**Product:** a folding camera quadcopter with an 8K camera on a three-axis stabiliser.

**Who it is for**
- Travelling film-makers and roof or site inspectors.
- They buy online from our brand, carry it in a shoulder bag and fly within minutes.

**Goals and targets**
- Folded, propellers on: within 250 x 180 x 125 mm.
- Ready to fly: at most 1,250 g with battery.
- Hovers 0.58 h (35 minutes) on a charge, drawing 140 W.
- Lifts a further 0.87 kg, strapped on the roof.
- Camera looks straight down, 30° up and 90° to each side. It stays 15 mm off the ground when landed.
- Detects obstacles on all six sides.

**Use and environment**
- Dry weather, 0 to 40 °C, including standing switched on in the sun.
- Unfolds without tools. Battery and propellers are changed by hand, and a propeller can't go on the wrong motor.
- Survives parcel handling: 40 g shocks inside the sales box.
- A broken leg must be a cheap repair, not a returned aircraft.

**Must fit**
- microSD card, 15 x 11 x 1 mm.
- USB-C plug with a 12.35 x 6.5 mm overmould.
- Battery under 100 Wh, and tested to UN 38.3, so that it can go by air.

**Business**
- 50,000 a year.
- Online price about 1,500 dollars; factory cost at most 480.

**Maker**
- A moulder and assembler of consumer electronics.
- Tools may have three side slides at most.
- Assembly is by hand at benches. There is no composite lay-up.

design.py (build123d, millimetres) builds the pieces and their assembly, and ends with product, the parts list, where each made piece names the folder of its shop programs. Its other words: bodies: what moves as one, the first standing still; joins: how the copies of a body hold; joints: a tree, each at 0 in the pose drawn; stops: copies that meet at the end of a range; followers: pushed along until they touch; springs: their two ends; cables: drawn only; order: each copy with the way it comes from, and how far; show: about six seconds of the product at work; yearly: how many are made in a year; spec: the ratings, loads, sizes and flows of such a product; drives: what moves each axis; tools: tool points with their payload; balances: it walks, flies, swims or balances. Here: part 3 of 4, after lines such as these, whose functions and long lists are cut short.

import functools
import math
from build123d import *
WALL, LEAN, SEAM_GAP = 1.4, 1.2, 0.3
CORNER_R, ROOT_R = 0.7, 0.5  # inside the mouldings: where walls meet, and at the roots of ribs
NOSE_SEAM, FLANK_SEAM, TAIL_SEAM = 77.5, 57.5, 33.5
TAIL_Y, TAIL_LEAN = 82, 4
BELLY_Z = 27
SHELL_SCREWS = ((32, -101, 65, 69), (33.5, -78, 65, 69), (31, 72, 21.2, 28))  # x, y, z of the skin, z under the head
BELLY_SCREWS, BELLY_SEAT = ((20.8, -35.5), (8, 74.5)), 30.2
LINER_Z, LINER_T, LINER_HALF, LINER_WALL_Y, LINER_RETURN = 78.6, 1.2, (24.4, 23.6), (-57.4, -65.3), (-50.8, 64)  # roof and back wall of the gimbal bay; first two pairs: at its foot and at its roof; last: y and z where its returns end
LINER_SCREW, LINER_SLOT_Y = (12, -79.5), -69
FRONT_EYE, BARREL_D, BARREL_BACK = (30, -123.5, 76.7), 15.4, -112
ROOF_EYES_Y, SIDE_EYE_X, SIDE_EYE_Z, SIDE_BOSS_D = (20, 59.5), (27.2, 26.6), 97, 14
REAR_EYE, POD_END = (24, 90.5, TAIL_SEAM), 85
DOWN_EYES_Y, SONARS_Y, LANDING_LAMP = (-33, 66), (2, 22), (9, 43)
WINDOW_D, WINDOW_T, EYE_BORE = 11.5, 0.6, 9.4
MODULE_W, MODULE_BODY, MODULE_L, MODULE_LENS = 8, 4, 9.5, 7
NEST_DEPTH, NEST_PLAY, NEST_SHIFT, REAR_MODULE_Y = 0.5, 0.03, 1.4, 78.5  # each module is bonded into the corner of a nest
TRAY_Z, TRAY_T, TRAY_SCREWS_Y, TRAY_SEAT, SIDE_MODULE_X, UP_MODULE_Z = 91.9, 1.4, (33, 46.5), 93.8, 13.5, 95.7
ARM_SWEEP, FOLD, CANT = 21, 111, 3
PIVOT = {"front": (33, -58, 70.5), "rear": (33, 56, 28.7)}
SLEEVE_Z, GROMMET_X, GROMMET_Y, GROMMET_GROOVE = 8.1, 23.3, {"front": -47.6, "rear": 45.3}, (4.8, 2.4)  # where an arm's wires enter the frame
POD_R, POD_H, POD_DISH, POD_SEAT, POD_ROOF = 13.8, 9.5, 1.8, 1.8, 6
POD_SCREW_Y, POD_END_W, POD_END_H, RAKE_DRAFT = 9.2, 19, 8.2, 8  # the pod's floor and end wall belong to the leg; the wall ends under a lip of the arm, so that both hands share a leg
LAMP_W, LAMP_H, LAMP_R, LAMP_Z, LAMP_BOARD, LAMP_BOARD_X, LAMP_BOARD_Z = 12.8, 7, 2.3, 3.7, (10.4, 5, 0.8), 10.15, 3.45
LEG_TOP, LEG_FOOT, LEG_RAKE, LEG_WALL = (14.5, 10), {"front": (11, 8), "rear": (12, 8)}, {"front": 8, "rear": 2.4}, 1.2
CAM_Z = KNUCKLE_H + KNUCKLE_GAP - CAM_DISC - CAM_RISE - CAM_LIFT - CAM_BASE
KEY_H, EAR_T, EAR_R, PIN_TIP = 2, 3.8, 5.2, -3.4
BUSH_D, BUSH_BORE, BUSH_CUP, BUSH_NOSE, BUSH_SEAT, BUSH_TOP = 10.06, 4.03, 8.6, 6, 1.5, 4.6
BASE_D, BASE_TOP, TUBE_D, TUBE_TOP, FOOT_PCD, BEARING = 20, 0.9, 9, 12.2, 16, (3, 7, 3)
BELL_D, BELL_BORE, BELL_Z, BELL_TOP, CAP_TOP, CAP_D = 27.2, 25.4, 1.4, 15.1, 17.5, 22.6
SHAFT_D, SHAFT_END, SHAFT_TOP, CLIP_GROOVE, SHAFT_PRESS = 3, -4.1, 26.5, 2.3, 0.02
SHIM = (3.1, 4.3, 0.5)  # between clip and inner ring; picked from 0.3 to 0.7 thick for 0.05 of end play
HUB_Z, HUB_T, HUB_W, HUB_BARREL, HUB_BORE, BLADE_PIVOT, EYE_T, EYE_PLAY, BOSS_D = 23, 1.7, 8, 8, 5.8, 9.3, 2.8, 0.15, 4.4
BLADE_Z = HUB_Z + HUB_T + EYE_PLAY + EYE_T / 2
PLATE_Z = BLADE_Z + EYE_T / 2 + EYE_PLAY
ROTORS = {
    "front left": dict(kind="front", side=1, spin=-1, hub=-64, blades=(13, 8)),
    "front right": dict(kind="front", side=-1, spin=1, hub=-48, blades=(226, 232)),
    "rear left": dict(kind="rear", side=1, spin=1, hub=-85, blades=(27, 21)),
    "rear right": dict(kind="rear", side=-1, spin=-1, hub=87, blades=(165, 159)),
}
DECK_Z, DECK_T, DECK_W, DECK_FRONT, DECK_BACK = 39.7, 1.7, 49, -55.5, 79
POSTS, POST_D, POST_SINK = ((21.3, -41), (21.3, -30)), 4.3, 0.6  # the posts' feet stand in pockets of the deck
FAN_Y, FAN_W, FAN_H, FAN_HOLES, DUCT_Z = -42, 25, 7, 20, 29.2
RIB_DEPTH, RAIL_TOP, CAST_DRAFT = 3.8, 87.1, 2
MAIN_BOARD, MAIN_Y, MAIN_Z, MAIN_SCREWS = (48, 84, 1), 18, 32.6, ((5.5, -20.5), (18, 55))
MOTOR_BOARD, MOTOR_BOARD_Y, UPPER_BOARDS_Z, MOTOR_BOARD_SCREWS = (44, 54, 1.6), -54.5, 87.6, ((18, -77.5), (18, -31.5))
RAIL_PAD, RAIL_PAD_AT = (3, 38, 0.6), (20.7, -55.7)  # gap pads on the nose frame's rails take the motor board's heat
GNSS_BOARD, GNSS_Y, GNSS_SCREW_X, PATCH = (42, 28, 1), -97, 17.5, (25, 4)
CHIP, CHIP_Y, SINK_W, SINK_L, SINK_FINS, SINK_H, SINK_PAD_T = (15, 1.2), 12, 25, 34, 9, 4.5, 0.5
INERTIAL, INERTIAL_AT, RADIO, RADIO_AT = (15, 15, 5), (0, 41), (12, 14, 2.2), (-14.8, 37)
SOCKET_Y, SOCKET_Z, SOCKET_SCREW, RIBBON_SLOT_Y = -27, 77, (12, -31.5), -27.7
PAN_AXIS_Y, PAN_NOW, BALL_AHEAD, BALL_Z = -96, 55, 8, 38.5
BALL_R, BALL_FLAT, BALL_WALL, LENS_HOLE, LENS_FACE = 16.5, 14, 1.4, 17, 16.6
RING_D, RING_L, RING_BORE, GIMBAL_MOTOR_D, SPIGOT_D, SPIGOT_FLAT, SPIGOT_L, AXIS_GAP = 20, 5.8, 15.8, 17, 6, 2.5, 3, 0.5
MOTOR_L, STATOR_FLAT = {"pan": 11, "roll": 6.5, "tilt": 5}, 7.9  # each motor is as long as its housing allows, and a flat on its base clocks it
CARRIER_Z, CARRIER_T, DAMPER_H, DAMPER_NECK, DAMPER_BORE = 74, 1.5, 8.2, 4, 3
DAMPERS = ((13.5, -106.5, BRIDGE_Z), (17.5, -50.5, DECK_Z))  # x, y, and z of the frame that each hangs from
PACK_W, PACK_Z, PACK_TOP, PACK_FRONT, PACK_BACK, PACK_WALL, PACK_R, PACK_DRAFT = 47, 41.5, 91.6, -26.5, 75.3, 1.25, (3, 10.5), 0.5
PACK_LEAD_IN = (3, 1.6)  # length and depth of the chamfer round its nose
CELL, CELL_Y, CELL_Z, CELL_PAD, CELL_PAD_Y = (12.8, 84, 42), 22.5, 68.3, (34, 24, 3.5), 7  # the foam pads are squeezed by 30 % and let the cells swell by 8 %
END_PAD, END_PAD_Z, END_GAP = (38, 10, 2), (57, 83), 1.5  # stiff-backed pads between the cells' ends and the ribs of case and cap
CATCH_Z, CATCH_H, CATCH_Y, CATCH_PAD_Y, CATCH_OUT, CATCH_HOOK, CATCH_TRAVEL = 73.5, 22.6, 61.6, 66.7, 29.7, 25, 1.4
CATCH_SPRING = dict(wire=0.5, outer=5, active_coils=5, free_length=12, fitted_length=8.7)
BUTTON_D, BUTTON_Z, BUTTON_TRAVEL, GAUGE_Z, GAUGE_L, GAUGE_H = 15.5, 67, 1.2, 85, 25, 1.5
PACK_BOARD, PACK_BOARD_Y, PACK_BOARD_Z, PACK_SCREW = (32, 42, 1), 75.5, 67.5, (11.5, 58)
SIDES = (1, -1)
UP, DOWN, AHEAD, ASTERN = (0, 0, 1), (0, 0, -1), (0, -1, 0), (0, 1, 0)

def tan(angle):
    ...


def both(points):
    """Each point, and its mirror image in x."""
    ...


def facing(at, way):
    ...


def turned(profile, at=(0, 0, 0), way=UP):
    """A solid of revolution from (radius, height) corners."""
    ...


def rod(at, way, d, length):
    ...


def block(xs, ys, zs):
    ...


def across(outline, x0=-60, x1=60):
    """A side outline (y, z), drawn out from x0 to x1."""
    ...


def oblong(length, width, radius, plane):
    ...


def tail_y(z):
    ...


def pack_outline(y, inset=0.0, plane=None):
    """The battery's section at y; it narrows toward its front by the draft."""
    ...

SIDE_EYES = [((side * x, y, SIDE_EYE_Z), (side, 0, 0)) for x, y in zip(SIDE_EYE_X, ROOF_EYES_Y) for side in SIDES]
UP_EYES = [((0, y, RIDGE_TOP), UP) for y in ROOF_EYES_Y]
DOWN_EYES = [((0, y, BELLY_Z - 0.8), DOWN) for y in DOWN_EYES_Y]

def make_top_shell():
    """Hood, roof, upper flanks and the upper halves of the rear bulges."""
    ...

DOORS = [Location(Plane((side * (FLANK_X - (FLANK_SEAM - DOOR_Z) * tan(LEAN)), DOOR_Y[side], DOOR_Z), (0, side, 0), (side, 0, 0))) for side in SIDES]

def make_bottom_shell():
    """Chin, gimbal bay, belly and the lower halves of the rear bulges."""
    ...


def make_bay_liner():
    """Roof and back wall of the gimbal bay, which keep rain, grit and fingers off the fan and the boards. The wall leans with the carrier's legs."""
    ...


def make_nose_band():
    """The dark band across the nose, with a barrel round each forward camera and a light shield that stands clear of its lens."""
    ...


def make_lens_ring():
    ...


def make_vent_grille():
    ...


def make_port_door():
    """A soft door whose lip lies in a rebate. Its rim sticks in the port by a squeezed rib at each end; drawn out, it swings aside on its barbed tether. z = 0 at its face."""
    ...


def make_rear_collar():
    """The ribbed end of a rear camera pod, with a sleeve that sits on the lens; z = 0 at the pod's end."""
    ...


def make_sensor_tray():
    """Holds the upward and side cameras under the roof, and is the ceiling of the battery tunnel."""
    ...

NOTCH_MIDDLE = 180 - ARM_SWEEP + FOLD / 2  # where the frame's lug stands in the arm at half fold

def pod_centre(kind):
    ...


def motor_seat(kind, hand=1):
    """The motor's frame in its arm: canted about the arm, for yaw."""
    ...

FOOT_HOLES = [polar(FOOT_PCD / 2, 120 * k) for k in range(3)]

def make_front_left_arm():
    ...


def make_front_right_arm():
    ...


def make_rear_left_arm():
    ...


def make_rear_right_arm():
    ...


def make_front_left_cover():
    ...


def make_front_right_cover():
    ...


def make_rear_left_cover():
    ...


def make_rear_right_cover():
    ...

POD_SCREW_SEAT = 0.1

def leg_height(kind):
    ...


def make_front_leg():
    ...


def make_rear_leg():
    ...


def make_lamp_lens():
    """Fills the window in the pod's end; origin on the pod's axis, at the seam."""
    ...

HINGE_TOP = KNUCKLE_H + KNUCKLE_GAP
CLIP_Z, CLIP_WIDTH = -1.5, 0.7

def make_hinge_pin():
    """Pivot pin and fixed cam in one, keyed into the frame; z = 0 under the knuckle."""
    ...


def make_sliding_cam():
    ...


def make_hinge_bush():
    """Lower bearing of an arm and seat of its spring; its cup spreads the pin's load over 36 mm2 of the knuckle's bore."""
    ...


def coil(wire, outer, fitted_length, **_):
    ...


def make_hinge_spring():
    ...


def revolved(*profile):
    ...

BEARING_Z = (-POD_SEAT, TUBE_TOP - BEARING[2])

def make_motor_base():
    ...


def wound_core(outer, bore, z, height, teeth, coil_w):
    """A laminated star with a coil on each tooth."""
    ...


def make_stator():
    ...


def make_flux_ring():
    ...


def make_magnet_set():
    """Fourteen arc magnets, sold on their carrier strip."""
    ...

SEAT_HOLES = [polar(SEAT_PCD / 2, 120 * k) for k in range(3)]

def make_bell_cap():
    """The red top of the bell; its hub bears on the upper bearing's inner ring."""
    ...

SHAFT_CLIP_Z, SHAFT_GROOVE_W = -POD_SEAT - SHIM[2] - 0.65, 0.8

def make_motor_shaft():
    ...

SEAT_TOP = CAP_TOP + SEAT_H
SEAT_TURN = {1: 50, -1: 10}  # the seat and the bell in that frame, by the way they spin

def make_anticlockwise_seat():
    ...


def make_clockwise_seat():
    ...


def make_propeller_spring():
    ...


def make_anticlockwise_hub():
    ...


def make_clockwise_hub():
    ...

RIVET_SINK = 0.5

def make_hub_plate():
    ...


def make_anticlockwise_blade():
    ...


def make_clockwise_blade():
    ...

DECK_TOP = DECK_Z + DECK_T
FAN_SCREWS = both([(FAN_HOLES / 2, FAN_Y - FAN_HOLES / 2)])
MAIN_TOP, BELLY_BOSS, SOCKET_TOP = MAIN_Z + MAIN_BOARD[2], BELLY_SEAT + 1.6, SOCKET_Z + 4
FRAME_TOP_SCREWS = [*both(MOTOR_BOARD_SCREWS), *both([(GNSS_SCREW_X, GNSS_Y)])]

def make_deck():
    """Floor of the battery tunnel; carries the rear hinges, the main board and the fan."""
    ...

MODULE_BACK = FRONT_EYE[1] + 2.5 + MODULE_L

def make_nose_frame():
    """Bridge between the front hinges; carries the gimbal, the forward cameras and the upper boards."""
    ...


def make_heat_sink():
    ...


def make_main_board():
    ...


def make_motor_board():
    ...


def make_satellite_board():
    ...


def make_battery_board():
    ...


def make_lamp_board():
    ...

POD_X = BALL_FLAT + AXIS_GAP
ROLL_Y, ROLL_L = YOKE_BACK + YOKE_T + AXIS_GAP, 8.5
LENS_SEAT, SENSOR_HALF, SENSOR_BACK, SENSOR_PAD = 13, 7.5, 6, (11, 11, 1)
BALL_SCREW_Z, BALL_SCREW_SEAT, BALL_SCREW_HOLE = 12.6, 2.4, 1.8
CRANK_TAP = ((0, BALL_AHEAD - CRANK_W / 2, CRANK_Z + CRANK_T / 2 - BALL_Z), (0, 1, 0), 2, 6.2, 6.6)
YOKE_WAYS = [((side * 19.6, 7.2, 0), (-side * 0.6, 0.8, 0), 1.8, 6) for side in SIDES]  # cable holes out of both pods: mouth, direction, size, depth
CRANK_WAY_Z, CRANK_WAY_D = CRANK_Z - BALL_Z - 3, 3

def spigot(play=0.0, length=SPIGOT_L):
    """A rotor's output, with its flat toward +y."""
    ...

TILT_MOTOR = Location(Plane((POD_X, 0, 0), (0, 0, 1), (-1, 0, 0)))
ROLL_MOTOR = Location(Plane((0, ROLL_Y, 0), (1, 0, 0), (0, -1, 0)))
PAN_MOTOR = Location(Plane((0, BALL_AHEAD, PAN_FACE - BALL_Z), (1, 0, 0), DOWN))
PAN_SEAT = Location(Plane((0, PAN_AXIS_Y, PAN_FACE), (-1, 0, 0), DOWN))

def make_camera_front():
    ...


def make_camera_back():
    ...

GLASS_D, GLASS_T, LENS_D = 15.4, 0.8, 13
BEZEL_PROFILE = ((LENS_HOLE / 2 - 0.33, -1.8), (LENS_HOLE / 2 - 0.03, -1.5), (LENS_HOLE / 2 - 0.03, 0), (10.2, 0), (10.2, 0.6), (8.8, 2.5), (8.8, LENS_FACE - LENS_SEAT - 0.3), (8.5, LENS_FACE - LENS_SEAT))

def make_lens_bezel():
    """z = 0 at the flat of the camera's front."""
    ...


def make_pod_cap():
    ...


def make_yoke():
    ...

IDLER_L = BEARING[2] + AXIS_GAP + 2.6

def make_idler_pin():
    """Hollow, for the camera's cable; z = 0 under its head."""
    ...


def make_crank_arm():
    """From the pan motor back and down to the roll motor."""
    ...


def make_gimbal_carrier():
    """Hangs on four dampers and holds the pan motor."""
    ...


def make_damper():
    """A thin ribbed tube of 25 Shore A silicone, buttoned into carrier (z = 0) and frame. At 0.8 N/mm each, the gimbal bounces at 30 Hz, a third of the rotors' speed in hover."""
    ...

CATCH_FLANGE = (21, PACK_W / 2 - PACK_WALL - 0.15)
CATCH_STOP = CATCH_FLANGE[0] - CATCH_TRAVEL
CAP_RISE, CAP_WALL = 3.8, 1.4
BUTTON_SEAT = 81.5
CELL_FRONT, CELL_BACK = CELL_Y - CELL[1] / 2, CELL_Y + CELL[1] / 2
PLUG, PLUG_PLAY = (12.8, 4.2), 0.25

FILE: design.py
def pack_body(wall=0.0):
    length, depth = PACK_LEAD_IN
    body = Solid.make_loft([pack_outline(PACK_FRONT + wall, wall + depth * (1 - 0.75 * wall / length)), pack_outline(PACK_FRONT + length + wall / 4, wall), pack_outline(PACK_BACK, wall)], ruled=True)
    return body.fillet(CORNER_R + PACK_WALL - wall, body.edges().group_by(Axis.Y)[0])


def make_battery_case():
    with BuildPart() as case:
        add(pack_body())
        add(pack_body(PACK_WALL), mode=Mode.SUBTRACT)
        add([across([(PACK_FRONT + 0.5, z - 0.65), (CELL_FRONT - END_GAP, z - 0.55), (CELL_FRONT - END_GAP, z + 0.55), (PACK_FRONT + 0.5, z + 0.65)], side * 10, side * 18) for pad in END_PAD_Z for z in (pad - 3, pad + 3) for side in SIDES])
        fillet(case.edges(Select.NEW), ROOT_R)
        add([across([(CATCH_Y, CATCH_Z - CATCH_H / 2 - 0.05), (PACK_BACK + 1, CATCH_Z - CATCH_H / 2 - 0.2), (PACK_BACK + 1, CATCH_Z + CATCH_H / 2 + 0.2), (CATCH_Y, CATCH_Z + CATCH_H / 2 + 0.05)], side * 20, side * 25) for side in SIDES], mode=Mode.SUBTRACT)
        add(block((-PLUG[0] / 2 - 0.1, PLUG[0] / 2 + 0.1), (PACK_FRONT - 1, PACK_FRONT + 2), (SOCKET_Z - PLUG[1] / 2 - 0.1, SOCKET_Z + PLUG[1] / 2 + 0.1)), mode=Mode.SUBTRACT)
    return case.part


def cap_plane(rise):
    """A plane that leans with the tail, that far behind it."""
    return Plane((0, TAIL_Y + TAIL_SEAM * tan(TAIL_LEAN) + rise, 0), (1, 0, 0), (0, -1, -tan(TAIL_LEAN)))


def cap_body(wall=0.0):
    steps = ((0.3, 0.3), (1.6, 0.8), (2.7, 2), (3.4, 4), (CAP_RISE, 8)) if not wall else ((0, 2.85), (CAP_RISE - 1.2 - wall, 3.4), (CAP_RISE - wall, 6.5))
    return Solid.make_loft([pack_outline(PACK_BACK, (PACK_WALL + 1.2) * bool(wall), Plane.XZ.offset(2 * bool(wall) - PACK_BACK)), *(pack_outline(PACK_BACK, inset, cap_plane(rise)) for rise, inset in steps)], ruled=True)


def gauge_slot(play=0.0):
    return Solid.extrude(Face(oblong(GAUGE_L - 2 * play, GAUGE_H - 2 * play, 0.5, Plane((0, 78.5, GAUGE_Z), (1, 0, 0), (0, 1, 0)))), (0, 8, 0))


def make_battery_cap():
    half = CATCH_H / 2
    tongue = Solid.extrude(Face(pack_outline(PACK_BACK, PACK_WALL + 0.06)), (0, -1.4, 0)) - block((-30, 30), (60, 80), (CATCH_Z - half - 2.6, CATCH_Z + half + 2.6))
    cheek = lambda side: Solid.make_loft([Wire.make_polygon([(side * x, y, CATCH_Z + u * h) for x, u in ((22, 1), (out, 1), (out, -1), (22, -1))]) for y, out, h in ((PACK_BACK, 26.4, half), (77.6, 25.9, half - 0.1), (80.2, 22.6, half - 0.2))], ruled=True)
    low, high = END_PAD_Z[0] - END_PAD[1] / 2 + 1, END_PAD_Z[1] + END_PAD[1] / 2 - 1  # two blades seat the catch springs and stop the cells
    seat = lambda side: Solid.make_loft([Wire.make_polygon([(side * x, y, z) for x, z in ((inner, high + grow), (outer, high + grow), (outer, low - grow), (inner, low - grow))])
                                         for y, inner, outer, grow in ((CELL_BACK + END_GAP, 18.1, CATCH_STOP - 0.12, 0), (84, 17.8, CATCH_STOP + 0.12, 0.3))], ruled=True)
    inside = [turned([(0, 0), (2.2, 0), (2.35, 8), (0, 8)], (x, PACK_BOARD_Y + PACK_BOARD[2], z), (0, 1, 0)) for x, z in both([PACK_SCREW])] + [rod((0, BUTTON_SEAT, BUTTON_Z), (0, 1, 0), BUTTON_D + 3.5, 3)]
    with BuildPart() as cap:
        add([cap_body(), *tongue.solids(), cheek(1), cheek(-1)])
        add(cap_body(CAP_WALL), mode=Mode.SUBTRACT)
        add([feature - across([(tail_y(z) + CAP_RISE - 1.1, z) for z in (40, 100)] + [(99, 100), (99, 40)]) for feature in (*inside, seat(1), seat(-1))])
        add([gauge_slot(), rod((0, 80, BUTTON_Z), (0, 1, 0), BUTTON_D + 0.4, 9)], mode=Mode.SUBTRACT)
        add([turned([(0, 0), (0.86, 0), (0.75, 6.5), (0, 6.5)], (x, PACK_BOARD_Y, z), ASTERN) for x, z in both([PACK_SCREW])], mode=Mode.SUBTRACT)
    return cap.part


CATCH_SPRING_Y = (CATCH_PAD_Y + PACK_BACK) / 2 - 0.1


def make_battery_catch():
    """The left catch, about its middle height: flange, knurled finger pad, and a hook with a lead-in."""
    inner, wall = CATCH_FLANGE
    with BuildPart() as catch:
        add(block(CATCH_FLANGE, (CATCH_Y + 0.15, PACK_BACK - 0.15), (-CATCH_H / 2 - 1.8, CATCH_H / 2 + 1.8)))
        with BuildSketch(Plane.YZ.offset(wall)):
            Polygon((CATCH_PAD_Y, 2.6 - CATCH_H / 2), (CATCH_PAD_Y + 3, -CATCH_H / 2), (PACK_BACK - 0.15, -CATCH_H / 2), (PACK_BACK - 0.15, CATCH_H / 2), (CATCH_PAD_Y + 3, CATCH_H / 2), (CATCH_PAD_Y, CATCH_H / 2 - 2.6), align=None)
        extrude(amount=CATCH_OUT - wall, taper=0.8)
        with BuildSketch(Plane.XY):
            Polygon((wall, CATCH_Y + 0.15), (PACK_W / 2 - 0.1, CATCH_Y + 0.2), (CATCH_HOOK, CATCH_PAD_Y - 2.5), (CATCH_HOOK, CATCH_PAD_Y - 1.9), (wall, CATCH_PAD_Y - 1.9), align=None)
        extrude(amount=7, both=True)
        with BuildSketch(Plane((inner, CATCH_SPRING_Y, 0), (0, 1, 0), (1, 0, 0))):
            RectangleRounded(5.6, CATCH_H - 4, 2)
        extrude(amount=CATCH_STOP + CATCH_SPRING["fitted_length"] - inner, taper=1, mode=Mode.SUBTRACT)
        add(turned([(0, 0), (1.9, 0), (1.8, 3), (1.4, 3.5), (0.9, 3.5), (0.8, 0.2), (0, 0.2)], (CATCH_STOP + CATCH_SPRING["fitted_length"], CATCH_SPRING_Y, 0), (-1, 0, 0)))  # the spring's pilot
        with BuildSketch(Plane((CATCH_OUT, CATCH_SPRING_Y, 0), (0, 1, 0), (1, 0, 0))):
            with GridLocations(2, 2, 3, 9):
                Rectangle(1.1, 1.1, rotation=45)
        extrude(amount=-0.3, mode=Mode.SUBTRACT)
    return catch.part


def make_catch_spring():
    return coil(**CATCH_SPRING)


SWITCH_H = 2.6


def make_power_button():
    """z = 0 at its seat in the cap; its face leans with the cap's, and its stem bottoms on the switch's case."""
    face, stem = tail_y(BUTTON_Z) + CAP_RISE - BUTTON_SEAT, PACK_BOARD_Y + PACK_BOARD[2] + SWITCH_H + BUTTON_TRAVEL - BUTTON_SEAT
    with BuildPart() as button:
        add(revolved((0, stem), (2, stem), (2.1, 0.2), (BUTTON_D / 2 - 1.3, 0.2), (BUTTON_D / 2 - 1.2, -1), (BUTTON_D / 2 + 1, -1), (BUTTON_D / 2 + 1, 0), (BUTTON_D / 2, 0), (BUTTON_D / 2 - 0.05, 3), (0, 3)))
        split(bisect_by=Plane((0, 0, face), z_dir=(0, tan(TAIL_LEAN), 1)), keep=Keep.BOTTOM)
    return button.part


def make_gauge_window():
    """Light guide of the charge gauge, with a flange behind the cap's wall."""
    face = tail_y(GAUGE_Z) + CAP_RISE - 0.3
    with BuildPart() as window:
        add(gauge_slot(0.04) & block((-20, 20), (face - 1.6, face), (70, 95)))
        add(block((-GAUGE_L / 2 - 0.8, GAUGE_L / 2 + 0.8), (face - 2.45, face - 1.45), (GAUGE_Z - 1.6, GAUGE_Z + 0.7)))
    return window.part


# ---------------------------------------------------------------- bought parts
def screw(d, length, head, height, point=0.25, socket=0.0):
    with BuildPart() as part:
        crown = (head / 2 - 0.15, height) if socket else (0.3 * head, height)
        add(revolved((0, -length), (d / 2 - min(point, 0.4 * d), -length), (d / 2, point - length), (d / 2, 0), (head / 2, 0), (head / 2, height * (0.9 if socket else 0.45)), crown, (0, height)))
        with BuildSketch(Plane.XY.offset(height)):
            if socket:
                RegularPolygon(socket / 2, 6, major_radius=False)
            else:
                Rectangle(0.5 * head, 0.12 * head)
                Rectangle(0.12 * head, 0.5 * head)
        extrude(amount=-0.55 * height, mode=Mode.SUBTRACT)
    return part.part


def pan_screw(d, length):
    return screw(d, length, 2 * d, 0.8 * d)


def make_hinge_screw():
    with BuildPart() as part:
        add(revolved((0, -5), (0.95, -5), (1.25, -4.7), (1.25, 0), (2.35, 0), (2.35, 0.2), (2.15, 0.55), (0.95, 1.4), (0, 1.4)))
        with BuildSketch(Plane.XY.offset(1.4)):
            RegularPolygon(0.75, 6, major_radius=False)
        extrude(amount=-0.9, mode=Mode.SUBTRACT)
    return part.part


def tapping_screw(length):
    return screw(2, length, 3.8, 1.66, point=1.6)


def make_set_screw():
    with BuildPart() as part:
        add(revolved((0, -5), (0.75, -5), (1, -4.76), (1, 0), (0, 0)))
        with BuildSketch():
            RegularPolygon(0.45, 6, major_radius=False)
        extrude(amount=-1.5, mode=Mode.SUBTRACT)
    return part.part


def ring(bore, outer, height):
    return revolved((bore / 2, 0), (outer / 2, 0), (outer / 2, height), (bore / 2, height))


def make_grommet():
    """z = 0 in the middle of its groove."""
    r, half = (size / 2 for size in GROMMET_GROOVE)
    end = [(1.9, half + 0.9), (r + 0.2, half + 0.9), (r + 0.4, half + 0.5), (r + 0.4, half), (r, half)]
    return revolved(*end, *((u, -v) for u, v in reversed(end)))


def e_clip(groove, outer):
    with BuildPart() as clip:
        with BuildSketch():
            Circle(outer / 2)
            Circle(groove / 2, mode=Mode.SUBTRACT)
            Polygon((0, -0.42 * groove), (outer, -0.6 * groove), (outer, 0.6 * groove), (0, 0.42 * groove), align=None, mode=Mode.SUBTRACT)
        extrude(amount=0.6)
    return clip.part


def make_rivet():
    return revolved((0, 1.2), (1, 0.95), (1.75, 0), (1, 0), (1, -6), (1.75, -6), (1, -6.95), (0, -7.2))


def make_outer_ring():
    _, outer, width = BEARING
    return revolved((2.2, 0.3), (3.05, 0.3), (3.05, 0), (outer / 2, 0), (outer / 2, width), (3.05, width), (3.05, width - 0.3), (2.2, width - 0.3))


def make_vision_module():
    """z = 0 at its back."""
    with BuildPart() as module:
        Box(MODULE_W, MODULE_W, MODULE_BODY, align=(Align.CENTER, Align.CENTER, Align.MIN))
        add(turned([(0, 0), (MODULE_LENS / 2, 0), (MODULE_LENS / 2, MODULE_L), (2.2, MODULE_L), (1.2, MODULE_L - 0.7), (0, MODULE_L - 0.4)]))
    return module.part


def disc(d, height):
    return revolved((0, 0), (d / 2, 0), (d / 2, height), (0, height))


def flanged_can(d):
    """A sonar head or landing lamp: z = 0 at its face, a flange behind the wall."""
    return revolved((0, 0.3), (d / 2 - 0.7, 0.3), (d / 2 - 0.7, 0), (d / 2, 0), (d / 2, WALL), (d / 2 + 0.8, WALL), (d / 2 + 0.8, 2.4), (d / 2, 2.4), (d / 2, 4), (0, 4))


def make_fan():
    with BuildPart() as fan:
        with BuildSketch():
            RectangleRounded(FAN_W, FAN_W, 2)
            Circle(FAN_W / 2 - 0.8, mode=Mode.SUBTRACT)
            Circle(5.5)
            with GridLocations(FAN_HOLES, FAN_HOLES, 2, 2):
                Circle(1.15, mode=Mode.SUBTRACT)
        extrude(amount=FAN_H)
        Box(FAN_W - 1, 1.5, 1, align=(Align.CENTER, Align.CENTER, Align.MIN))
        with PolarLocations(8, 7):
            add(block((-3, 3.1), (-2.8, 2.8), (-0.3, 0.3)).moved(Location((0, 0, 4), (40, 0, 0))))
    return fan.part


def slab(length, width, height):
    with BuildPart() as part:
        Box(length, width, height, align=(Align.CENTER, Align.CENTER, Align.MIN))
    return part.part


def plug_section(y, grow):
    return oblong(PLUG[0] + 2 * grow, PLUG[1] + 2 * grow, 0, Plane((0, y, SOCKET_Z), (1, 0, 0), AHEAD))


def make_battery_socket():
    with BuildPart() as socket:
        add([block((-8.5, 8.5), (SOCKET_Y - 9, SOCKET_Y), (SOCKET_Z - 4, SOCKET_TOP)), block((-14.2, 14.2), (SOCKET_SCREW[1] - 2.3, SOCKET_SCREW[1] + 2.3), (SOCKET_TOP - 1.5, SOCKET_TOP))])
        add(Solid.make_loft([plug_section(SOCKET_Y - depth, PLUG_PLAY + grow) for depth, grow in ((0, 0.8), (1.2, 0), (5, 0))], ruled=True), mode=Mode.SUBTRACT)
        add([rod((x, y, SOCKET_TOP), DOWN, 2.3, 2) for x, y in both([SOCKET_SCREW])], mode=Mode.SUBTRACT)
    return socket.part


def make_battery_plug():
    wall = PACK_FRONT + PACK_WALL
    with BuildPart() as plug:
        add([Solid.make_loft([plug_section(y, grow) for y, grow in ((wall, 0), (SOCKET_Y - 4.2, 0), (SOCKET_Y - 5, -0.5))], ruled=True), block((-9, 9), (wall, wall + 2), (SOCKET_Z - 4, SOCKET_Z + 4))])
    return plug.part


def make_cell():
    with BuildPart() as cell:
        Box(*CELL)
        fillet(cell.edges().filter_by(Axis.Y), 2)
    return cell.part


def make_switch_body():
    with BuildPart() as body:
        add(slab(6, 6, SWITCH_H))
        add(rod((0, 0, SWITCH_H - 1 - BUTTON_TRAVEL), UP, 3.1, 3), mode=Mode.SUBTRACT)
    return body.part


def gimbal_stator(axis):
    """Base with its flat and a notch for the leads, bearing tube and nine wound teeth."""
    length = MOTOR_L[axis]
    stack = (length - 2.3) / 1.36
    with BuildPart() as stator:
        add(turned([(2.25, -length), (GIMBAL_MOTOR_D / 2, -length), (GIMBAL_MOTOR_D / 2, 1 - length), (3.3, 1 - length), (3.3, -0.9), (2.25, -0.9)]))
        add([block((-9, 9), (-9, -STATOR_FLAT), (-length, 1 - length)), block((-1.2, 1.2), (4.5, 9), (-length, 1 - length))], mode=Mode.SUBTRACT)
        add(wound_core(12.2, 5.6, -(length + stack - 0.2) / 2, stack, 9, 1.8))
    return stator.part


def gimbal_rotor(axis):
    """Bell with its magnets, hollow shaft and keyed output."""
    length = MOTOR_L[axis]
    with BuildPart() as rotor:
        add(turned([(1.5, -length), (2.2, -length), (2.2, -0.8), (6.3, -0.8), (6.3, 1.3 - length), (7.45, 1.3 - length), (7.45, 0), (4.5, 0), (4.5, AXIS_GAP), (1.5, AXIS_GAP)]))
        add(spigot() - rod((0, 0, 0), UP, 3, 9))
    return rotor.part


def make_camera_module():
    """Lens, whose shoulder seats on the bezel, and sensor board with its inertial sensor; z = 0 at the ball's centre, looking along z."""
    front, shoulder = LENS_FACE - GLASS_T - 0.4, LENS_SEAT + BEZEL_PROFILE[0][1]
    with BuildPart() as module:
        add(turned([(0, 2), (LENS_D / 2 + 0.8, 2), (LENS_D / 2 + 0.8, shoulder), (LENS_D / 2, shoulder), (LENS_D / 2, front), (4.6, front), (2.6, front - 1.2), (0, front - 0.6)]))
        add([block((-SENSOR_HALF, SENSOR_HALF), (-SENSOR_HALF, SENSOR_HALF), (-3, 3)), block((-6, 6), (-6, 6), (-SENSOR_BACK, -3))])
    return module.part


# ---------------------------------------------------------------- where things stand
def arm_bearing(kind, side):
    """The direction of an open arm, from +x."""
    return 90 - side * (90 + (ARM_SWEEP if kind == "front" else -ARM_SWEEP))


def arm_hand(kind, side, **_):
    return side if kind == "rear" else -side


def spun(angle, z=0):
    return Location((0, 0, z), (0, 0, angle))


def point(frame, *at):
    return list((frame * Location(at)).position)


def way(frame, *direction):
    return list((frame * Location(direction)).position - frame.position)


UNITS = list(ROTORS.values())
HANDS = [arm_hand(**unit) for unit in UNITS]
HINGES = [Location((u["side"] * PIVOT[u["kind"]][0], *PIVOT[u["kind"]][1:])) for u in UNITS]
ARMS = [hinge * spun(arm_bearing(u["kind"], u["side"])) for hinge, u in zip(HINGES, UNITS)]
PODS = [frame * Location((x, hand * y, z)) for frame, hand, u in zip(ARMS, HANDS, UNITS) for x, y, z in [pod_centre(u["kind"])]]
MOTORS = [frame * motor_seat(u["kind"], hand) for frame, hand, u in zip(ARMS, HANDS, UNITS)]
HUBS = [frame * spun(u["hub"] - arm_bearing(u["kind"], u["side"])) for frame, u in zip(MOTORS, UNITS)]
BELLS = [frame * spun(SEAT_TURN[u["spin"]]) for frame, u in zip(HUBS, UNITS)]
BLADES = [[frame * Location((side * BLADE_PIVOT, 0, BLADE_Z), (0, 0, bearing - u["hub"])) for side, bearing in zip(SIDES, u["blades"])] for frame, u in zip(HUBS, UNITS)]
GIMBAL = Location((0, PAN_AXIS_Y, BALL_Z), (0, 0, PAN_NOW)) * Location((0, -BALL_AHEAD, 0))
GIMBAL_MOTORS = [GIMBAL * frame for frame in (PAN_MOTOR, ROLL_MOTOR, TILT_MOTOR)]
LENS = GIMBAL * Location(Plane((0, 0, 0), (1, 0, 0), (0, -1, 0)))
IDLER = GIMBAL * facing((-POD_X, 0, 0), (-1, 0, 0))
FRONT_EYES, REAR_EYES = [(at, AHEAD) for at in both([FRONT_EYE])], [(at, ASTERN) for at in both([REAR_EYE])]
square = lambda at, direction: Location(Plane(at, (0, 1, 0) if direction[0] else (1, 0, 0), direction))
MODULES = [*(square((x, MODULE_BACK, z), AHEAD) for (x, _, z), _ in FRONT_EYES), *(square((x, REAR_MODULE_Y, z), ASTERN) for (x, _, z), _ in REAR_EYES),
           *(square((0, y, UP_MODULE_Z), UP) for y in ROOF_EYES_Y), *(square((direction[0] * SIDE_MODULE_X, y, TRAY_Z + TRAY_T + MODULE_W / 2), direction) for (_, y, _), direction in SIDE_EYES),
           *(square((0, y, BELLY_Z + MODULE_L), DOWN) for y in DOWN_EYES_Y)]
WINDOWS = [facing(*eye) * spun(0, -WINDOW_T) for eye in (*REAR_EYES, *UP_EYES, *SIDE_EYES, *DOWN_EYES)]
CATCHES = [Location((0, 0, CATCH_Z), (0, turn, 0)) for turn in (0, 180)]
LAMP_AT = square((LAMP_BOARD_X, 0, LAMP_BOARD_Z), (1, 0, 0))
PACK_BOARD_AT = Location(Plane((0, PACK_BOARD_Y, PACK_BOARD_Z), (-1, 0, 0), ASTERN))
SWITCH_AT = PACK_BOARD_AT * Location((0, BUTTON_Z - PACK_BOARD_Z, PACK_BOARD[2]))
GROMMETS = [(u["side"] * GROMMET_X, GROMMET_Y[u["kind"]], PIVOT[u["kind"]][2] + SLEEVE_Z) for u in UNITS]
HOME = Location()
STRIP = (3.2, 40, 0.8)


def strip_place():
    """The antenna strip lies on a flat inner wall of the front leg."""
    height, slope = leg_height("front"), (LEG_TOP[1] - LEG_FOOT["front"][1]) / 2 / leg_height("front")
    at = Vector(-LEG_RAKE["front"] * 28 / height, LEG_WALL - LEG_TOP[1] / 2 + 28 * slope, -28)
    along, normal = Vector(LEG_RAKE["front"] / height, -slope, 1), Vector(0, 1, slope)
    return Location(Plane(at, along.cross(normal), normal))


if __name__ == "__main__":
    hinge_pin, sliding_cam, hinge_spring, hinge_washer, hinge_clip, hinge_screw = make_hinge_pin(), make_sliding_cam(), make_hinge_spring(), ring(4.3, 9, 0.8), e_clip(3.2, 7), make_hinge_screw()
    front_leg, rear_leg, lamp_lens, lamp_board, antenna = make_front_leg(), make_rear_leg(), make_lamp_lens(), make_lamp_board(), slab(*STRIP)
    motor_base, stator, flux_ring, magnet_set, bell_cap, motor_shaft = make_motor_base(), make_stator(), make_flux_ring(), make_magnet_set(), make_bell_cap(), make_motor_shaft()
    inner_ring, outer_ring, shaft_clip, seat_screw = ring(BEARING[0], 4.3, BEARING[2]), make_outer_ring(), e_clip(CLIP_GROOVE, 6), screw(1.6, 5, 3, 1.6, 0.2, 1.5)
    anticlockwise_seat, clockwise_seat, anticlockwise_blade, clockwise_blade = make_anticlockwise_seat(), make_clockwise_seat(), make_anticlockwise_blade(), make_clockwise_blade()
    anticlockwise_hub, clockwise_hub, hub_plate, rivet, propeller_spring = make_anticlockwise_hub(), make_clockwise_hub(), make_hub_plate(), make_rivet(), make_propeller_spring()
    short_screw, frame_screw, fan_screw, camera_screw, shell_screw, boss_screw = pan_screw(2, 4), pan_screw(2, 6), pan_screw(2, 10), pan_screw(1.6, 5), tapping_screw(8), tapping_screw(6)
    module, window, front_window, lens_ring, collar, door = make_vision_module(), disc(WINDOW_D, WINDOW_T), disc(11, 1), make_lens_ring(), make_rear_collar(), make_port_door()

    sonar, landing_lamp, damper, pod_cap, hinge_bush, shim, end_pad = flanged_can(10), flanged_can(6), make_damper(), make_pod_cap(), make_hinge_bush(), ring(*SHIM), slab(*END_PAD)
    cell, cell_pad, catch, catch_spring, grommet, rail_pad = make_cell(), slab(*CELL_PAD), make_battery_catch(), make_catch_spring(), make_grommet(), slab(*RAIL_PAD)
    yoke_bush, idler_bush, shaft_bush = ring(1.2, 1.76, 4), ring(1.2, 1.76, IDLER_L + 1), ring(2.2, CRANK_WAY_D - 0.04, 4)
    bearings = [*(frame * spun(0, z) for frame in MOTORS for z in BEARING_Z), IDLER]
    assembly = Compound(children=[
        HOME * make_deck(),  # Deck-1
        HOME * make_nose_frame(),  # Nose frame-1
        HOME * make_top_shell(),  # Top shell-1
        HOME * make_bottom_shell(),  # Bottom shell-1
        HOME * make_bay_liner(),  # Bay liner-1
        HOME * make_nose_band(),  # Nose band-1
        HOME * make_vent_grille(),  # Vent grille-1
        HOME * make_sensor_tray(),  # Sensor tray-1
        *[place * door for place in DOORS],  # Port door
        *[facing(*eye) * spun(0, -1.2) * lens_ring for eye in FRONT_EYES],  # Lens ring
        *[facing(*eye) * spun(0, -1.2) * front_window for eye in FRONT_EYES],  # Front window
        *[facing((x, POD_END, z), ASTERN) * collar for (x, _, z), _ in REAR_EYES],  # Rear collar
        *[place * window for place in WINDOWS],  # Window
        *[place * module for place in MODULES],  # Vision module
        *[Location((0, y, BELLY_Z)) * sonar for y in SONARS_Y],  # Sonar
        *[Location((x, y, BELLY_Z)) * landing_lamp for x, y in both([LANDING_LAMP])],  # Landing lamp
        Location((0, MAIN_Y, MAIN_Z)) * make_main_board(),  # Main board-1
        Location((0, CHIP_Y, MAIN_TOP)) * slab(CHIP[0], CHIP[0], CHIP[1]),  # Processor-1
        Location((0, CHIP_Y, MAIN_TOP + CHIP[1])) * make_heat_sink(),  # Heat sink-1
        Location((0, CHIP_Y, MAIN_TOP + CHIP[1] + SINK_H)) * slab(SINK_W, SINK_L, SINK_PAD_T),  # Sink pad-1
        Location((*INERTIAL_AT, MAIN_TOP)) * slab(*INERTIAL),  # Inertial unit-1
        Location((*RADIO_AT, MAIN_TOP)) * slab(*RADIO),  # Radio module-1
        Location((0, FAN_Y, DECK_TOP)) * make_fan(),  # Fan-1
        *[Location((x, y, RAIL_TOP)) * rail_pad for x, y in both([RAIL_PAD_AT])],  # Rail pad
        Location((0, MOTOR_BOARD_Y, UPPER_BOARDS_Z)) * make_motor_board(),  # Motor board-1
        Location((0, GNSS_Y, UPPER_BOARDS_Z)) * make_satellite_board(),  # Satellite board-1
        Location((0, GNSS_Y, UPPER_BOARDS_Z + GNSS_BOARD[2])) * slab(PATCH[0], PATCH[0], PATCH[1]),  # Patch antenna-1
        HOME * make_battery_socket(),  # Battery socket-1
        *[facing((x, y, DECK_Z - POST_SINK), DOWN) * frame_screw for x, y in both(POSTS)],  # Frame screw
        *[facing((x, y, BELLY_SEAT), DOWN) * frame_screw for x, y in both(BELLY_SCREWS)],  # Frame screw
        *[facing((x, y, SOCKET_TOP - 1.5), DOWN) * frame_screw for x, y in both([SOCKET_SCREW])],  # Frame screw
        *[facing((x, y, LINER_Z), DOWN) * frame_screw for x, y in both([LINER_SCREW])],  # Frame screw
        *[facing((x, y, MAIN_Z), DOWN) * short_screw for x, y in both(MAIN_SCREWS)],  # Short screw
        *[Location((x, y, UPPER_BOARDS_Z + (MOTOR_BOARD if k < 4 else GNSS_BOARD)[2])) * short_screw for k, (x, y) in enumerate(FRAME_TOP_SCREWS)],  # Short screw
        *[Location((x, y, DECK_TOP + FAN_H)) * fan_screw for x, y in FAN_SCREWS],  # Fan screw
        *[facing((x, y, seat), DOWN) * shell_screw for x, y, _, seat in both(SHELL_SCREWS)],  # Shell screw
        *[facing((0, y, TRAY_SEAT), DOWN) * boss_screw for y in TRAY_SCREWS_Y],  # Boss screw
        ARMS[0] * make_front_left_arm(),  # Front left arm-1
        ARMS[1] * make_front_right_arm(),  # Front right arm-1
        ARMS[2] * make_rear_left_arm(),  # Rear left arm-1
        ARMS[3] * make_rear_right_arm(),  # Rear right arm-1
        ARMS[0] * make_front_left_cover(),  # Front left cover-1
        ARMS[1] * make_front_right_cover(),  # Front right cover-1
        ARMS[2] * make_rear_left_cover(),  # Rear left cover-1
        ARMS[3] * make_rear_right_cover(),  # Rear right cover-1
        *[pod * front_leg for pod in PODS[:2]],  # Front leg
        *[pod * rear_leg for pod in PODS[2:]],  # Rear leg
        *[pod * strip_place() * antenna for pod in PODS[:2]],  # Leg antenna
        *[pod * lamp_lens for pod in PODS],  # Lamp lens
        *[pod * LAMP_AT * lamp_board for pod in PODS],  # Lamp board
        *[pod * facing((0, side * POD_SCREW_Y, POD_SCREW_SEAT), DOWN) * boss_screw for pod in PODS for side in SIDES],  # Boss screw
        *[hinge * hinge_pin for hinge in HINGES],  # Hinge pin
        *[frame * spun(hand * (NOTCH_MIDDLE - 180) + 90 * (1 - u["side"]), CAM_Z) * sliding_cam for frame, hand, u in zip(ARMS, HANDS, UNITS)],  # Sliding cam
        *[hinge * hinge_bush for hinge in HINGES],  # Hinge bush
        *[hinge * spun(0, BUSH_SEAT) * hinge_spring for hinge in HINGES],  # Hinge spring
        *[hinge * spun(0, -0.8) * hinge_washer for hinge in HINGES],  # Hinge washer
        *[frame * spun(0, CLIP_Z + 0.05) * hinge_clip for frame in ARMS],  # Hinge clip
        *[hinge * spun(0, HINGE_TOP + EAR_T) * hinge_screw for hinge in HINGES],  # Hinge screw
        *[facing(at, (1, 0, 0)) * grommet for at in GROMMETS],  # Grommet
        *[frame * motor_base for frame in MOTORS],  # Motor base
        *[frame * stator for frame in MOTORS],  # Stator
        *[frame * facing((x, y, -POD_SEAT - 1.5), DOWN) * short_screw for frame in MOTORS for x, y in FOOT_HOLES],  # Short screw
        *[place * outer_ring for place in bearings],  # Bearing outer ring
        *[place * inner_ring for place in bearings],  # Bearing inner ring
        *[frame * motor_shaft for frame in BELLS],  # Motor shaft
        *[frame * spun(0, SHAFT_CLIP_Z + 0.05) * shaft_clip for frame in MOTORS],  # Shaft clip
        *[frame * spun(0, -POD_SEAT - SHIM[2]) * shim for frame in MOTORS],  # Shaft shim
        *[frame * bell_cap for frame in BELLS],  # Bell cap
        *[frame * flux_ring for frame in BELLS],  # Flux ring
        *[frame * magnet_set for frame in BELLS],  # Magnet set
        *[BELLS[k] * clockwise_seat for k in (0, 3)],  # Clockwise seat
        *[BELLS[k] * anticlockwise_seat for k in (1, 2)],  # Anticlockwise seat
        *[frame * Location((x, y, SEAT_TOP - 1)) * seat_screw for frame in BELLS for x, y in SEAT_HOLES],  # Seat screw
        *[frame * spun(0, CAP_TOP) * propeller_spring for frame in BELLS],  # Propeller spring
        *[HUBS[k] * clockwise_hub for k in (0, 3)],  # Clockwise hub
        *[HUBS[k] * anticlockwise_hub for k in (1, 2)],  # Anticlockwise hub
        *[frame * hub_plate for frame in HUBS],  # Hub plate
        *[frame * Location((side * BLADE_PIVOT, 0, PLATE_Z + HUB_T - RIVET_SINK)) * rivet for frame in HUBS for side in SIDES],  # Blade rivet
        *[place * clockwise_blade for k in (0, 3) for place in BLADES[k]],  # Clockwise blade
        *[place * anticlockwise_blade for k in (1, 2) for place in BLADES[k]],  # Anticlockwise blade
        HOME * make_gimbal_carrier(),  # Gimbal carrier-1
        *[Location((x, y, z - DAMPER_H)) * damper for x, y, z in both(DAMPERS)],  # Damper
        PAN_SEAT * gimbal_stator("pan"),  # Pan stator-1
        GIMBAL_MOTORS[0] * gimbal_rotor("pan"),  # Pan rotor-1
        GIMBAL_MOTORS[1] * gimbal_stator("roll"),  # Roll stator-1
        GIMBAL_MOTORS[1] * gimbal_rotor("roll"),  # Roll rotor-1
        GIMBAL_MOTORS[2] * gimbal_stator("tilt"),  # Tilt stator-1
        GIMBAL_MOTORS[2] * gimbal_rotor("tilt"),  # Tilt rotor-1
        GIMBAL * make_crank_arm(),  # Crank arm-1
        GIMBAL * facing(CRANK_TAP[0], AHEAD) * make_set_screw(),  # Set screw-1
        GIMBAL * make_yoke(),  # Yoke-1
        *[GIMBAL * facing((side * (POD_X + RING_L), 0, 0), (side, 0, 0)) * pod_cap for side in SIDES],  # Pod cap
        GIMBAL * facing((0, ROLL_Y + ROLL_L, 0), ASTERN) * pod_cap,  # Pod cap-3
        IDLER * spun(0, BEARING[2]) * make_idler_pin(),  # Idler pin-1
        *[GIMBAL * facing(at, direction) * spun(0, start) * yoke_bush for (at, direction, *_), start in zip(YOKE_WAYS, (2.4, 1.3))],  # Yoke bush
        IDLER * spun(0, BEARING[2] - IDLER_L - 0.3) * idler_bush,  # Idler bush-1
        *[place * spun(0, SPIGOT_L - reach) * shaft_bush for place, reach in zip(GIMBAL_MOTORS, (2.3, 3.2))],  # Shaft bush
        GIMBAL * facing((0, ROLL_Y - 1.9, CRANK_WAY_Z), ASTERN) * shaft_bush,  # Shaft bush-3
        GIMBAL * make_camera_front(),  # Camera front-1
        GIMBAL * make_camera_back(),  # Camera back-1
        *[GIMBAL * facing((0, BALL_SCREW_SEAT, side * BALL_SCREW_Z), ASTERN) * camera_screw for side in SIDES],  # Camera screw
        LENS * spun(0, LENS_SEAT) * make_lens_bezel(),  # Lens bezel-1
        LENS * spun(0, LENS_FACE - GLASS_T - 0.2) * disc(GLASS_D, GLASS_T),  # Camera glass-1
        LENS * make_camera_module(),  # Camera module-1
        LENS * spun(0, -SENSOR_BACK - SENSOR_PAD[2]) * slab(*SENSOR_PAD),  # Sensor pad-1
        HOME * make_battery_case(),  # Battery case-1
        HOME * make_battery_cap(),  # Battery cap-1
        HOME * make_battery_plug(),  # Battery plug-1
        *[Location((k * CELL[0], CELL_Y, CELL_Z)) * cell for k in (-1, 0, 1)],  # Cell
        *[Location(Plane((side * 1.5 * CELL[0], CELL_PAD_Y, CELL_Z), UP, (side, 0, 0))) * cell_pad for side in SIDES],  # Cell pad
        *[square((0, y, z), direction) * end_pad for y, direction in ((CELL_FRONT, AHEAD), (CELL_BACK, ASTERN)) for z in END_PAD_Z],  # End pad
        PACK_BOARD_AT * make_battery_board(),  # Battery board-1
        *[facing((x, PACK_BOARD_Y, z), AHEAD) * boss_screw for x, z in both([PACK_SCREW])],  # Boss screw
        SWITCH_AT * make_switch_body(),  # Switch body-1
        SWITCH_AT * spun(0, SWITCH_H - 1) * disc(3, 1 + BUTTON_TRAVEL),  # Switch plunger-1
        Location(Plane((0, BUTTON_SEAT, BUTTON_Z), (-1, 0, 0), ASTERN)) * make_power_button(),  # Power button-1
        HOME * make_gauge_window(),  # Gauge window-1
        *[place * catch for place in CATCHES],  # Battery catch
        *[facing((side * CATCH_STOP, CATCH_SPRING_Y, CATCH_Z), (side, 0, 0)) * catch_spring for side in SIDES],  # Catch spring
    ])


# ---------------------------------------------------------------- the product
ORANGE, BLACK, GREY, DARK = "#ee5a1e plastic", "#232326 plastic", "#8b8c93 paint", "#3a3b3e plastic"
PLACES = list(ROTORS)


def made(material, finish, *names):
    return {name: {"folder": name.lower().replace(" ", "_"), "material": material, "finish": finish} for name in names}


def bought(name, finish, material, grams):
    return {"bought": name, "finish": finish, "material": material, "grams": grams}


def copies(name, *numbers):
    return [f"{name}-{n}" for n in numbers]


def one(*names):
    return [f"{name}-1" for name in names]


def put(names, direction=UP, travel=25, **more):
    return {"put": [names] if isinstance(names, str) else names, "from": list(direction), "travel": travel, **more}


def group(name, first, *steps):
    return {"group": name, "steps": [{"put": [first]}, *steps]}


def back(direction):
    return [-v for v in direction]


# Gimbal motors: rated torque at 5 kPa of shear in the air gap, twice that at the peak; degrees a second; grams of stator and rotor.
# Pan and roll stop on cast lugs; the tilt motor has its stop inside, clocked by the flats of its base and its output
GIMBAL_DRIVES = {"pan": (0.0075, 200, 7, 5.5), "roll": (0.0036, 200, 4.2, 3.4), "tilt": (0.0023, 300, 3.2, 2.8)}


def gimbal_motor(axis):
    rated, _, stator_grams, rotor_grams = GIMBAL_DRIVES[axis]
    stop = ", with a stop that leaves 184 degrees" * (axis == "tilt")
    name = f"hollow-shaft brushless gimbal motor 17 x {MOTOR_L[axis]}, 9 slots, 12 poles, with two ball bearings and two linear Hall sensors in quadrature{stop}, 12 V {2 * rated} N m"
    return {f"{axis.capitalize()} stator": bought(name, "copper", "aluminium", stator_grams), f"{axis.capitalize()} rotor": bought(name, "black paint", "steel", rotor_grams)}


SWITCH = "long-travel tact switch 6 x 6, 3.5 N, closes at 0.8 of its 1.2 mm stroke"
pieces = {
    **made("PC-ABS", ORANGE, "Top shell", "Bottom shell", "Bay liner", "Rear collar", "Lens ring"),
    **made("PC V0", ORANGE, "Battery case", "Battery cap", "Battery catch", "Power button"),
    **made("TPU", ORANGE, "Port door"),
    **made("PC", DARK, "Nose band"),
    **made("PC", "#111113 plastic", "Vent grille"),
    **made("PC", "#d9dbd6 plastic", "Lamp lens", "Gauge window"),
    **made("PA6-GF30", BLACK, *(f"{place.capitalize()} {part}" for part in ("arm", "cover") for place in PLACES), "Front leg", "Rear leg", "Sensor tray",
           "Clockwise seat", "Anticlockwise seat", "Clockwise hub", "Anticlockwise hub", "Hub plate", "Clockwise blade", "Anticlockwise blade"),
    **made("aluminium A380", "aluminium", "Deck", "Nose frame"),
    **made("aluminium A380", "black paint", "Gimbal carrier"),
    **made("aluminium A380", GREY, "Crank arm", "Yoke", "Camera front", "Camera back"),
    **made("aluminium 6061-T6", "aluminium", "Pod cap", "Lens bezel"),
    **made("aluminium 6061-T6", "black anodised aluminium", "Motor base"),
    **made("aluminium 6061-T6", "#b3261e anodised aluminium", "Bell cap"),
    **made("aluminium 6063-T6", "aluminium", "Heat sink"),
    **made("free-cutting steel 11SMnPb30", "black paint", "Flux ring"),
    **made("stainless steel 420", "stainless steel", "Motor shaft", "Hinge pin", "Sliding cam"),
    **made("stainless steel 303", "stainless steel", "Idler pin"),
    **made("phosphor bronze", "bronze", "Hinge bush"),
    **made("spring steel", "steel", "Hinge spring"),
    **made("stainless steel 304", "stainless steel", "Propeller spring", "Catch spring"),
    **made("silicone", "black rubber", "Damper"),
    **made("FR4", "#15171a plastic", "Main board", "Motor board", "Satellite board", "Battery board", "Lamp board"),
    # The machine screws come with a thread-locking patch.
    "Short screw": {"bought": "ISO7045 M2x4"},
    "Frame screw": {"bought": "ISO7045 M2x6"},
    "Fan screw": {"bought": "ISO7045 M2x10"},
    "Hinge screw": {"bought": "ISO7380 M2.5x5"},
    "Camera screw": {"bought": "ISO7045 M1.6x5"},
    "Seat screw": {"bought": "ISO4762 M1.6x5"},
    "Set screw": {"bought": "ISO4026 M2x5"},
    "Shell screw": {"bought": "TAPPING 2x8"},
    "Boss screw": {"bought": "TAPPING 2x6"},
    "Blade rivet": {"bought": "RIVET 2x6"},  # named and drawn as set, by its grip of 6; before that its shank is 9 long
    "Hinge washer": {"bought": "ISO7089 M4"},
    "Hinge clip": {"bought": "DIN6799 3.2"},
    "Shaft clip": {"bought": "DIN6799 2.3"},
    "Bearing inner ring": {"bought": "BEARING 683"},
    "Bearing outer ring": {"bought": "BEARING 683"},
    "Stator": bought("brushless motor stator 22 x 8, wound with 12 copper coils, class H (180 C), 1150 rpm/V, 0.17 ohm, 12 V 15 A", "copper", "electrical steel and copper", 20),
    "Magnet set": bought("set of 14 neodymium arc magnets N42SH (150 C) for a 22 x 8 stator", "nickel", "neodymium", 6.4),
    "Shaft shim": bought("bearing shim washer 3.1 x 4.3 x 0.5", "stainless steel", "stainless steel", 0.03),
    **gimbal_motor("pan"), **gimbal_motor("roll"), **gimbal_motor("tilt"),
    "Sensor pad": bought("self-adhesive thermal gap pad 11 x 11 x 1, 3 W/m K", "grey rubber", "silicone", 0.3),
    "Sink pad": bought("self-adhesive thermal gap pad 25 x 34 x 0.5, 3 W/m K", "grey rubber", "silicone", 1.2),
    "Rail pad": bought("self-adhesive thermal gap pad 3 x 38 x 0.6, 3 W/m K", "grey rubber", "silicone", 0.2),
    "Inertial unit": bought("inertial module 15 x 15 x 5: gyro, accelerometer and barometer on a damped mass in a foam-vented can, 3.3 V", "steel", "steel", 4),
    "Radio module": bought("shielded 2.4 GHz 2 x 2 control and video link module 12 x 14, with TCXO, filters and amplifiers, 5 V 2 W", "steel", "steel", 1),
    "Camera module": bought("camera module, half-inch 48 MP sensor, f/1.8 lens, inertial sensor, 5 V 1.5 W", "black plastic", "glass and plastic", 11),
    "Camera glass": bought("coated cover glass 15.4 x 0.8", "#39443f glass", "glass", 0.4),
    "Vision module": bought("vision camera module 8 x 8 with one-pair serial video, 3.3 V 0.2 W", "black plastic", "plastic", 1.2),
    "Window": bought("sensor cover glass 11.5 x 0.6 with black mask", "#1b1c1e glass", "glass", 0.15),
    "Front window": bought("sensor cover glass 11 x 1 with black mask", "#1b1c1e glass", "glass", 0.25),
    "Sonar": bought("ultrasonic range sensor 10 mm, 40 kHz, with driver and echo amplifier, three leads, 5 V", "black plastic", "aluminium", 1.2),
    "Landing lamp": bought("white LED lamp 6 mm with lens, 5 V 0.5 W", "clear", "PC", 0.3),
    "Fan": bought("fan 25 x 25 x 7, 5 V 0.6 W", "black plastic", "PBT", 6),
    "Processor": bought("vision processor chip with its memory, boot flash and clock in one package, BGA 15 x 15, 4.5 W", "black plastic", "epoxy", 0.8),
    "Patch antenna": bought("ceramic GNSS patch antenna 25 x 25 x 4", "#d9c7a8 plastic", "ceramic", 10),
    "Leg antenna": bought("2.4 GHz strip antenna 40 x 3.2 with coaxial lead", "green plastic", "FR4", 0.5),
    "Battery socket": bought("blade battery connector, receptacle, 2 power and 2 signal poles, 60 A", "black plastic", "PBT", 3),
    "Battery plug": bought("blade battery connector, shrouded plug, 2 power and 2 signal poles, 60 A", "black plastic", "PBT", 2),
    "Cell": bought("lithium polymer pouch cell 3.85 V 7100 mAh, 12.8 x 42 x 84, with thermistor", "aluminium", "lithium polymer", 106),
    "Cell pad": bought("self-adhesive foam pad 34 x 24 x 3.5", "black rubber", "foam", 0.5),
    "End pad": bought("self-adhesive foam pad 38 x 10 x 2 on a glass-epoxy backing", "black rubber", "foam", 0.4),
    "Grommet": bought("rubber grommet, bore 3.8, for a 4.8 hole", "black rubber", "rubber", 0.1),
    "Yoke bush": bought("silicone cable bush 1.8 x 1.2, 4 long", "black rubber", "silicone", 0.01),
    "Idler bush": bought("silicone cable bush 1.8 x 1.2, 7 long", "black rubber", "silicone", 0.01),
    "Shaft bush": bought("silicone cable bush 3 x 2.2, 4 long", "black rubber", "silicone", 0.01),
    "Switch body": bought(SWITCH, "black plastic", "PA6", 0.2),
    "Switch plunger": bought(SWITCH, "black plastic", "PA6", 0.02),
}

bodies, joints, joins, stops, followers, springs, drives, cables, limb_steps, arm_steps, propeller_steps = {"airframe": one("Deck")}, [], [], [], [], [], [], [], [], [], []
spread, whirl = {}, {}
STOWED = {"front left": 158, "front right": 142, "rear left": 165, "rear right": -171}  # each rotor turned so that its blades lie back over the arm
BLADE_STOPS = {True: 134, False: 120}  # from straight out to where the root meets the hub, toward the leading edge or not

# Supply. Three cells, 11.55 V: 12 A in hover, 30 A continuous (28 A in hover with the payload), 58 A in bursts. The battery board has the cell monitor with the middle cell's thermistor,
#   the cut-off transistors and two 30 A fuses side by side; its leads and its two signal wires, which it switches too, go through the blade connector to the motor board.
#   In the pack the current runs in sleeved flat copper braid, 8 x 0.7 with 3.5 mm2, whose ends are rolled for the board's holes; from the socket on, in AWG 12 silicone wire.
#   11.55 V, four bridges on the motor board, each limited to 15 A by its shunt -> three AWG 20 phase wires in each arm's sleeve -> rotor motors (sensorless: no encoder, no brake).
#   11.55 V 2 A behind a 3 A fuse, motor board -> trunk ribbon -> main board; its gimbal controller and drivers -> gimbal cable -> pan, roll and tilt motors, two Hall sensors each.
#   11.55 V 100 mA behind the same fuse -> three wires in each sleeve -> arm lamps, whose red and green each rotor's controller switches.
#   5 V 3 A from the main board's converter: radio module, fan, sonars (supply, ground and one wire for trigger and echo), landing lamps, camera (gimbal cable).
#   3.3 V 1.5 A from the main board: inertial unit, twelve vision modules (ribbons; those of the nose and roof by way of the motor board and the trunk ribbon), satellite board (ribbon).
#   Every camera's video pairs run to the processor, and from it the buses to card, USB and radio; their lengths aren't matched on the boards
#   Each leg antenna has a coaxial lead in its arm. The wires of an arm are held at the motor and in the frame's grommet; their slack lies in the arm's channel.
#   Every plug of the main board is on its underside, which the bottom shell opens; the ribbons and wires to that shell have 45 mm of slack.
#   There is no stop button: the power button makes the battery board open its transistors, which cuts every drive.
SLEEVE, BRAID, POWER_WIRE, RIBBON, RIBBON_PLUG, FLAT_PLUG = 3, 1.1, 3.2, 0.4, 3.2, 0.8
POLES, TRIPLE = ((-1, "red rubber"), (1, "black rubber")), ((-1, "black rubber"), (0, "red rubber"), (1, "white rubber"))
REAR_WIRES = (16.3, 38)  # x and z where the rear arms' wires run under the deck
SIDE_RIBBON_X = SIDE_MODULE_X + MODULE_BODY / 2


def fixed(at, direction):
    return "airframe", at, direction


def cable(d, *points, finish="black rubber"):
    cables.append({"d": d, "finish": finish, "through": [[body, list(at), list(direction)] for body, at, direction in points]})


def under_main(x, y, direction, height=RIBBON_PLUG):
    return fixed((x, y, MAIN_Z - height), direction)


def on_motor_board(socket, direction):
    return fixed((socket[0], MOTOR_BOARD_Y + socket[1], UPPER_BOARDS_Z + MOTOR_BOARD[2] + RIBBON_PLUG), direction)


def through_deck(x):
    """Down the deck's slot, and round the main board's front edge."""
    return [fixed((x, RIBBON_SLOT_Y, 46), DOWN), fixed((x, RIBBON_SLOT_Y, 39.5), DOWN), fixed((x, RIBBON_SLOT_Y + 1.2, MAIN_Z + 0.6), (0, 0.2, -1)), under_main(x, RIBBON_SLOT_Y + 5.5, ASTERN)]
